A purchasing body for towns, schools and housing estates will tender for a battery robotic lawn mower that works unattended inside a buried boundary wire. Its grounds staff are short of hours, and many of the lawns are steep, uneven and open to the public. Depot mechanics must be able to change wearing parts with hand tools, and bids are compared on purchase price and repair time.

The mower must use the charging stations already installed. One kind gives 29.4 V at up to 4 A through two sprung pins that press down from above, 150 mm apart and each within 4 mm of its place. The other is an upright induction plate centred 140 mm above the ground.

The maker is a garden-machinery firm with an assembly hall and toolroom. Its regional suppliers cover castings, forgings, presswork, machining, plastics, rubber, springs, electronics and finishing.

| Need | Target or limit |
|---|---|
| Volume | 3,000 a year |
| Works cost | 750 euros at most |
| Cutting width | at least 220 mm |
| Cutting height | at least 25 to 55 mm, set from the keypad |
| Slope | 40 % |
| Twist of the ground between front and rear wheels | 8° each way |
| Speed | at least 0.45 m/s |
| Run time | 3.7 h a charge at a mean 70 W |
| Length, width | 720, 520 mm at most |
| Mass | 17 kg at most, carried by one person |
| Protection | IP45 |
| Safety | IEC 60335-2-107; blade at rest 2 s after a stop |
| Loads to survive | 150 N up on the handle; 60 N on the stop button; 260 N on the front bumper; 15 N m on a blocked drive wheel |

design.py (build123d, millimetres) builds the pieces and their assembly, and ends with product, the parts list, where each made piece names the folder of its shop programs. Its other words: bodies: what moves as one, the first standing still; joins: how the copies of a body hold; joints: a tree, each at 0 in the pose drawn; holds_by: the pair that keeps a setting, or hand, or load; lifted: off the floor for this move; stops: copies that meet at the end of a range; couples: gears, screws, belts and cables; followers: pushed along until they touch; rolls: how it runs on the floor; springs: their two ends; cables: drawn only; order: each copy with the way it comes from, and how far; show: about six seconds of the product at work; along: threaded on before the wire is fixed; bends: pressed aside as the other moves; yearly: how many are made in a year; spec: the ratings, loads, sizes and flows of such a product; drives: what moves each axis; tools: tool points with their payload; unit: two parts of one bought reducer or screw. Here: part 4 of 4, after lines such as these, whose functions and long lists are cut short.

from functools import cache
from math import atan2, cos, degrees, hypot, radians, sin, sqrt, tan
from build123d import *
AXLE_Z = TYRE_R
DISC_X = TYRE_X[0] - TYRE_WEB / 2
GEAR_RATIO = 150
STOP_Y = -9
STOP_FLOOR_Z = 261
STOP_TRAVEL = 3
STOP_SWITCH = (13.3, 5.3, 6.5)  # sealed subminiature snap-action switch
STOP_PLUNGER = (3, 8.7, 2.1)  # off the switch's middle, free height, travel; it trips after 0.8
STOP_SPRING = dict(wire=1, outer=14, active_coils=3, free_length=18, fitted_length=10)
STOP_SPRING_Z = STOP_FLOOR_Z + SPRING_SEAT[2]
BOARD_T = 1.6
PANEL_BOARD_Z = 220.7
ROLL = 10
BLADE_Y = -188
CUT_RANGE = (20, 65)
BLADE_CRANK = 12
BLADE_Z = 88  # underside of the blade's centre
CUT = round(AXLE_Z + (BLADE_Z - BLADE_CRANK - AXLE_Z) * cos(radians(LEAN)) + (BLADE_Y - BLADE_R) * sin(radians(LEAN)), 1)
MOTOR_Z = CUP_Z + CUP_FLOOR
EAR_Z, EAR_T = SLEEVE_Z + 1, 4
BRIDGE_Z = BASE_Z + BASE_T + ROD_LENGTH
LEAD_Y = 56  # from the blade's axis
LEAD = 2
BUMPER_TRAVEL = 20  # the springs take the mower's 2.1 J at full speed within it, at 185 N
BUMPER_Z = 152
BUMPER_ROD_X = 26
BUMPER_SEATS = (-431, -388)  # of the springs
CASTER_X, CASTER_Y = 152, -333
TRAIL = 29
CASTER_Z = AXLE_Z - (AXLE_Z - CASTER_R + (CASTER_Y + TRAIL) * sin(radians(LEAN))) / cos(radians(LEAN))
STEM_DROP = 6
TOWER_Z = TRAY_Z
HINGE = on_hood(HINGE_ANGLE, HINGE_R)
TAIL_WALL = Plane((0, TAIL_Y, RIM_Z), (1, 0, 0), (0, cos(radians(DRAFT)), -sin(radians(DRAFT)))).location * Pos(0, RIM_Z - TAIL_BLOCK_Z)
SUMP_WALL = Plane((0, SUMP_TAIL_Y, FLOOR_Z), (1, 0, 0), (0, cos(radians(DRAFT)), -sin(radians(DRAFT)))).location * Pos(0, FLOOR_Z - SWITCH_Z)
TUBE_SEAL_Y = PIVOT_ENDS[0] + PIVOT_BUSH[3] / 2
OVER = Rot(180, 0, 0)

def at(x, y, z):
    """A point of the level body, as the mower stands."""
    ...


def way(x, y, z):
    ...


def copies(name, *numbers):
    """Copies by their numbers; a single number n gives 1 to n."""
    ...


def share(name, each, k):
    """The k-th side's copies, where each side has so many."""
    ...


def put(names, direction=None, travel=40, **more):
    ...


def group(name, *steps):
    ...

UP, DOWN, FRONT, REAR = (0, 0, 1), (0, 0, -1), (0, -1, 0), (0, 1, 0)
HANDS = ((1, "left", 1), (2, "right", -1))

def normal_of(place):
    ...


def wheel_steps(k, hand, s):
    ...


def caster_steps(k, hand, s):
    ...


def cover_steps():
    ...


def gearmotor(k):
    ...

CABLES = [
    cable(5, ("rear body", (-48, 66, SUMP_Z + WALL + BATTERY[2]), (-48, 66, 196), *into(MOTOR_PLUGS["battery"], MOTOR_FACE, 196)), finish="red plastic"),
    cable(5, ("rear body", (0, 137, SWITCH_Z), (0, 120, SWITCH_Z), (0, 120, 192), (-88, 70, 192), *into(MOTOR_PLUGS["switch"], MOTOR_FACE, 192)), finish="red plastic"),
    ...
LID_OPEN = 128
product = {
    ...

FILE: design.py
    "joints": [
        *({"name": f"{hand} wheel", "type": "hinge", "on": "rear body", "moves": f"{hand} wheel", "at": at(s * DISC_X, 0, AXLE_Z), "axis": [1, 0, 0]} for _, hand, s in HANDS),
        *({"name": f"{hand} rotor", "type": "hinge", "on": "rear body", "moves": f"{hand} rotor", "at": at(s * 50, 0, AXLE_Z), "axis": [1, 0, 0]} for _, hand, s in HANDS),
        {"name": "body roll", "type": "hinge", "on": "rear body", "moves": "deck", "at": at(0, TUBE_SEAL_Y, AXLE_Z), "axis": way(*REAR), "range": [-ROLL, ROLL], "holds_by": "load", "lifted": True},
        {"name": "height", "type": "slide", "on": "deck", "moves": "carriage", "at": at(0, BLADE_Y + LEAD_Y, EAR_Z), "axis": way(*UP), "range": [v - CUT for v in CUT_RANGE]},
        {"name": "lead screw", "type": "hinge", "on": "deck", "moves": "lead screw", "at": at(0, BLADE_Y + LEAD_Y, BRIDGE_Z + 5), "axis": way(*UP)},
        {"name": "blade", "type": "hinge", "on": "carriage", "moves": "blade", "at": at(0, BLADE_Y, MOTOR_Z + 5), "axis": way(*UP)},
        {"name": "bumper", "type": "slide", "on": "deck", "moves": "bumper", "at": at(0, -375, BUMPER_Z), "axis": way(*REAR), "range": [0, BUMPER_TRAVEL]},
        *({"name": f"{hand} caster", "type": "turn-slide", "on": "deck", "moves": f"{hand} caster", "at": at(s * CASTER_X, CASTER_Y, sum(TOWER_Z) / 2), "axis": way(*UP),
           "range": [-STEM_DROP, 0], "holds_by": "load", "lifted": True} for _, hand, s in HANDS),
        *({"name": f"{hand} caster wheel", "type": "hinge", "on": f"{hand} caster", "moves": f"{hand} caster wheel", "at": at(s * CASTER_X, CASTER_Y + TRAIL, CASTER_Z), "axis": [1, 0, 0]}
          for _, hand, s in HANDS),
        {"name": "lid", "type": "hinge", "on": "rear body", "moves": "lid", "at": at(0, *HINGE), "axis": [1, 0, 0], "range": [0, LID_OPEN], "holds_by": "hand"},
        {"name": "stop", "type": "slide", "on": "rear body", "moves": "stop button", "at": at(0, STOP_Y, STOP_FLOOR_Z - 8), "axis": way(*DOWN), "range": [0, STOP_TRAVEL]},
        {"name": "stop plunger", "type": "slide", "on": "rear body", "moves": "stop plunger", "at": at(0, STOP_Y, PANEL_BOARD_Z + BOARD_T + STOP_SWITCH[2] - 0.5), "axis": way(*DOWN),
         "range": [0, STOP_PLUNGER[2]]},
    ],
    "followers": [{"joint": "stop plunger", "between": ["Stop plunger-1", "Stop screw-1"], "toward": -1}],
    "stops": [
        {"joint": "body roll", "at": ROLL, "between": ["Stop plate-1", "Roll buffer-1"]}, {"joint": "body roll", "at": -ROLL, "between": ["Stop plate-1", "Roll buffer-2"]},
        {"joint": "height", "at": CUT_RANGE[0] - CUT, "between": ["Guide bush-3", "Base plate-1"]}, {"joint": "height", "at": CUT_RANGE[1] - CUT, "between": ["Guide bush-1", "Bridge-1"]},
        {"joint": "bumper", "at": 0, "between": ["Bumper clip-1", "Front chassis-1"]}, {"joint": "bumper", "at": BUMPER_TRAVEL, "between": ["Bumper back-1", "Bumper buffer-1"]},
        {"joint": "lid", "at": LID_OPEN, "between": ["Lid-1", "Turret cap-1"]},
        {"joint": "stop", "at": 0, "between": ["Stop washer-1", "Rear cover-1"]}, {"joint": "stop", "at": STOP_TRAVEL, "between": ["Stop button-1", "Rear cover-1"]},
    ],
    "couples": [
        *({"follows": f"{hand} rotor", "drive": f"{hand} wheel", "ratio": GEAR_RATIO, "between": [f"Wheel rotor-{k}", f"Gear output-{k}"], "unit": True} for k, hand, _ in HANDS),
        {"follows": "lead screw", "drive": "height", "ratio": -360 / LEAD, "between": ["Lead screw-1", "Lead nut-1"], "unit": True},
    ],
    "drives": [
        # 40 W at 6000 rpm is 0.064 N m; times 150 and an efficiency of 0.7
        *({"joint": f"{hand} wheel", "by": [f"Wheel stator-{k}", f"Wheel rotor-{k}"], "rated": 6.5, "peak": 15, "speed": 240} for k, hand, _ in HANDS),
        {"joint": "blade", "by": ["Blade stator-1", "Blade rotor-1"], "rated": 0.22, "peak": 0.44, "speed": 15600},
        # 0.15 N m on a 2 mm lead at an efficiency of 0.27; the screw locks itself
        {"joint": "height", "by": ["Height motor-1", "Lead screw-1"], "rated": 120, "peak": 250, "speed": 2},
    ],
    "tools": [{"on": "Blade-1", "at": at(0, BLADE_Y, BLADE_Z - BLADE_CRANK), "payload_kg": 0}],
    "rolls": {"along": [0, -1, 0], "wheels": [*([f"{hand} wheel", *share("Tyre", 2, k)] for k, hand, _ in HANDS),
                                              *([f"{hand} caster wheel", *share("Caster half", 2, k)] for k, hand, _ in HANDS)]},
    "springs": [
        {"copy": "Stop spring-1", "from": ["rear body", at(0, STOP_Y, STOP_SPRING_Z)], "to": ["stop button", at(0, STOP_Y, STOP_SPRING_Z + STOP_SPRING["fitted_length"])]},
        *({"copy": f"Bumper spring-{k}", "from": ["deck", at(s * BUMPER_ROD_X, BUMPER_SEATS[1], BUMPER_Z)], "to": ["bumper", at(s * BUMPER_ROD_X, BUMPER_SEATS[0], BUMPER_Z)]} for k, _, s in HANDS),
    ],
    "bends": [["Deck bellows-1", "Motor cup-1"], ["Bumper bellows-1", "Bumper back-1"], *([link, "Front chassis-1"] for link in copies("Bumper link", 2))],
    # Rails. Battery 25.9 V (29.4 V full), through a 15 A fuse, a current shunt and the 20 A main switch; the drives' limits add up to 14.5 A.
    # Charging: the station gives 29.4 V at up to 4 A to the strips, the coil's regulator 2 A. Both pass a diode and a switch, which the controller closes when it senses the dock and
    # the pack's thermistor allows, and opens when the shunt says full. They join on the battery's side of the main switch, so that OFF leaves all dead on the station too.
    # A resistor of 68 ohms passes the charge switch, so that the dock wakes the controller and a pack whose protection has cut out.
    # Drive rail 25.9 V, 15 A, behind the 16 A drive relay, precharged through 47 ohms and clamped by a suppressor. The controller closes the relay once the rail has come up.
    # The stop button's snap switch (yellow cable) feeds the coils of both relays and keeps the three drivers awake: pressed, it cuts the drives twice over, and its other contact
    # tells the controller, which keeps the relays off until a key is pressed.
    # Logic rail 5 V, 1 A, from the step-down converter on the motor board; it reaches the main board by the ribbon. Radio and attitude sensor have their own 3.3 V.
    # Wheel motors: one MCT8316Z each, with its own PWM, direction, brake and tacho lines; 1.9 A rated (1.1 W in the driver), 4.3 A peak; phases and Hall sensors in one cable.
    # Blade motor: MCT8316Z, 2.7 A rated (1.7 W), 5.4 A peak; its cable loops through the turret and runs through the pivot tube. At rest the brake relay shorts its windings through
    # 1.2 ohms, which needs no supply: on stop, lift, tilt, a hand in the handle or main switch off, the blade stands in 1.7 s.
    # Height motor: DRV8871, 0.2 A rated, limited to 0.43 A; motor and encoder in one cable through the pivot tube. Home sensor: main board, through the pivot tube.
    # Front board (two boundary-wire coils, two lift and two bumper Hall sensors, read as voltages), in its sealed box: main board, through the pivot tube.
    # Keys, lamps, rain probes and the handle's touch electrode: panel board, and from there to the main board.
    # Attitude sensor (accelerometer and gyroscope) on the main board: it reads as lifted when the tail rises 5 degrees faster than the wheels explain, and as tilted beyond 30.
    # Each cable ends in a keyed plug, or in a ring terminal under the nut of a strip or probe; these aren't drawn
    "cables": CABLES,
    "order": [
        put("Rear tub-1"), put(copies("Roll buffer", 2), UP, 70), put("Vent membrane-1", UP, 80), put("Housing O-ring-1", FRONT, 12),
        group("pivot", put("Pivot housing-1"), put("Pivot bush-1", FRONT, 15), put("Pivot bush-2", REAR, 15)), put("@pivot", FRONT, 60), put(copies("Pivot screw", 4), FRONT, 20),
        group("tube", put("Pivot tube-1"), put("Pivot O-ring-1", REAR, 35)), put("@tube", FRONT, 70),
        put("Stop plate-1", path=[way(0, 12, 0), way(0, 0, 80)]), put("Circlip-1", path=[way(0, 10, 0), way(0, 0, 80)]),
        *(step for k, _, s in HANDS for step in (put(f"Gear O-ring-{k}", (s, 0, 0), 10), put(gearmotor(k), (s, 0, 0), 125), put(share("Gear screw", 4, k), (s, 0, 0), 20))),
        put("Tail gasket-1", normal_of(TAIL_WALL), 20),
        group("tail", put("Tail block-1"), put("Charging coil-1", normal_of(TAIL_WALL * OVER), 15)), put("@tail", normal_of(TAIL_WALL), 20),
        *(put(copies(name, 2), normal_of(TAIL_WALL * OVER), 15) for name in ("Tail washer", "Tail screw")),
        put("Main switch-1", normal_of(SUMP_WALL), 35), put("Switch nut-1", normal_of(SUMP_WALL * OVER), 25),
        put("Battery-1", UP, 110), group("bar", put("Battery bar-1"), put("Battery pad-1", DOWN, 10)), put("@bar", UP, 80), put(copies("Battery screw", 2), UP, 20),
        group("chassis", put("Front chassis-1"), put(copies("Stem bush", 1, 3), UP, 20), put(copies("Stem bush", 2, 4), DOWN, 20), put(copies("Caster stem", 2), DOWN, 60),
              put(copies("Stem magnet", 2), UP, 15), put(copies("Stem screw", 2), UP, 20),
              put("Bumper buffer-1", FRONT, 12),
              group("bumper", put("Bumper back-1"), put(copies("Bumper rod", 2), REAR, 25), put(copies("Bumper rod screw", 2), FRONT, 20), put(copies("Bumper magnet", 2), REAR, 10),
                    *(put(f"Bumper link-{k}", (s, 0.3, 0), 20) for k, _, s in HANDS), put("Bumper skin-1", FRONT),
                    put(copies("Bumper screw", 4), REAR, 20), put(copies("Bumper spring", 2), REAR, 90), put("Bumper bellows-1", REAR, 90)),
              put("@bumper", FRONT, 55), put(copies("Bumper clip", 2), UP, 45),
              group("sensors", put("Sensor box-1"), put("Front board-1", UP, 25), put(copies("Front board screw", 4), UP, 30),
                    group("sensor lid", put("Sensor lid-1"), put("Sensor grommet-1", UP, 10)), put("@sensor lid", UP, 10)),
              put("@sensors", UP), put(copies("Sensor box screw", 4), UP, 35), put(["Left comb-1", "Right comb-1"], DOWN, 20), put(copies("Comb screw", 8), DOWN, 20)),
        put("@chassis", FRONT, 45), put("Clamp plate-1", UP, 50), put(copies("Clamp screw", 4), UP, 45),
        group("height unit", put("Motor cup-1"), put("Home magnet-1", UP), put(copies("Guide bush", 1, 2), UP, 15), put(copies("Guide bush", 3, 4), DOWN, 15),
              group("height drive", put(["Height motor-1", "Lead screw-1", "Lead nut-1"]), put("Bridge-1", FRONT, 30), put(copies("Drive screw", 2), DOWN, 10), put("Home sensor-1", UP, 60),
                    put("Sensor nut-1", DOWN, 30)),
              put("@height drive", UP, 55), put(copies("Nut screw", 2), DOWN, 12), put(copies("Guide rod", 2), DOWN, 90), *(put(copies(name, 1, 2), UP, 20) for name in ("Rod washer", "Rod screw")),
              put("Base plate-1", DOWN, 110), *(put(copies(name, 3, 4), DOWN, 20) for name in ("Rod washer", "Rod screw")), put("Deck bellows-1", DOWN, 110), put("Bellows clip-1", DOWN, 35)),
        put("@height unit", UP, 130), put(copies("Base screw", 6), UP, 25),
        put(["Blade stator-1", *copies("Blade bearing", 2), "Blade rotor-1"], UP, 150), put("Blade shield-1", DOWN, 80), put(copies("Motor screw", 4), DOWN, 15),
        group("hub", put("Blade hub-1"), put("Hub set screw-1", (1, 0, 0), 15)), put("@hub", DOWN, 50), put("Hub screw-1", DOWN, 40),
        # The deck's four cables are threaded through the tube now, while the tub is open from above.
        put("Cable seal-1", path=[way(0, 12, 0), way(0, 0, 80)]),
        group("boards", put("Motor board-1"), put(copies("Board spacer", 4), UP, 10), put(copies("Spacer screw", 4), DOWN, 12), put("Main board-1", UP, 15), put(copies("Main board screw", 4), UP, 12)),
        put("@boards", UP, 70), put(copies("Motor board screw", 4), UP, 15),
        group("shell", put("Front shell-1"), put("Badge-1", UP, 10), put("Name plate-1", UP, 10), put("Collar-1", UP, 50), put("Turret cap-1", UP), put(copies("Turret screw", 4), DOWN, 60)),
        put("@shell", UP, 160), put(copies("Shell screw", 8), DOWN, 150),
        put("Tub gasket-1", UP, 70), group("cover", *cover_steps()), put("@cover", UP, 180), put(copies("Cover washer", 6), DOWN, 145), put(copies("Cover screw", 6), DOWN, 145),
        *(step for hand in HANDS for step in (*caster_steps(*hand), *wheel_steps(*hand))),
        put("Blade-1", DOWN), put(copies("Blade screw", 4), DOWN, 15),
    ],
    "show": [
        {"move": {"lid": 100}, "seconds": 0.6}, {"move": {"lid": 0, "height": CUT_RANGE[0] + 5 - CUT}, "seconds": 0.9},
        {"move": {"roll": 500, "blade": -1440}, "seconds": 1.6, "steady": True},
        {"move": {"roll": 600, "blade": -1800, "body roll": 1, "right caster.slide": -3}, "seconds": 0.5, "steady": True},
        {"move": {"roll": 700, "blade": -2160, "body roll": 0, "right caster.slide": 0, "bumper": BUMPER_TRAVEL}, "seconds": 0.5, "steady": True},
        {"move": {"roll": 400, "blade": -3240, "bumper": 0, "left caster.turn": 180, "right caster.turn": -180}, "seconds": 1.3},
        {"move": {"stop": STOP_TRAVEL, "blade": -3420, "height": 0}, "seconds": 0.7},
    ],
    "spec": {"grams": 15000, "size": [464, 635, None], "volts": 25.9, "watts": 70, "ip": 45, "run_hours": 3.7,
             "loads": [{"on": "Handle-1", "newtons": 150, "way": [0, 0, 1]}, {"joint": "bumper", "newtons": 260}, {"joint": "stop", "newtons": 60},
                       *({"joint": f"{hand} wheel", "newton_metres": 15} for _, hand, _ in HANDS)]},
}
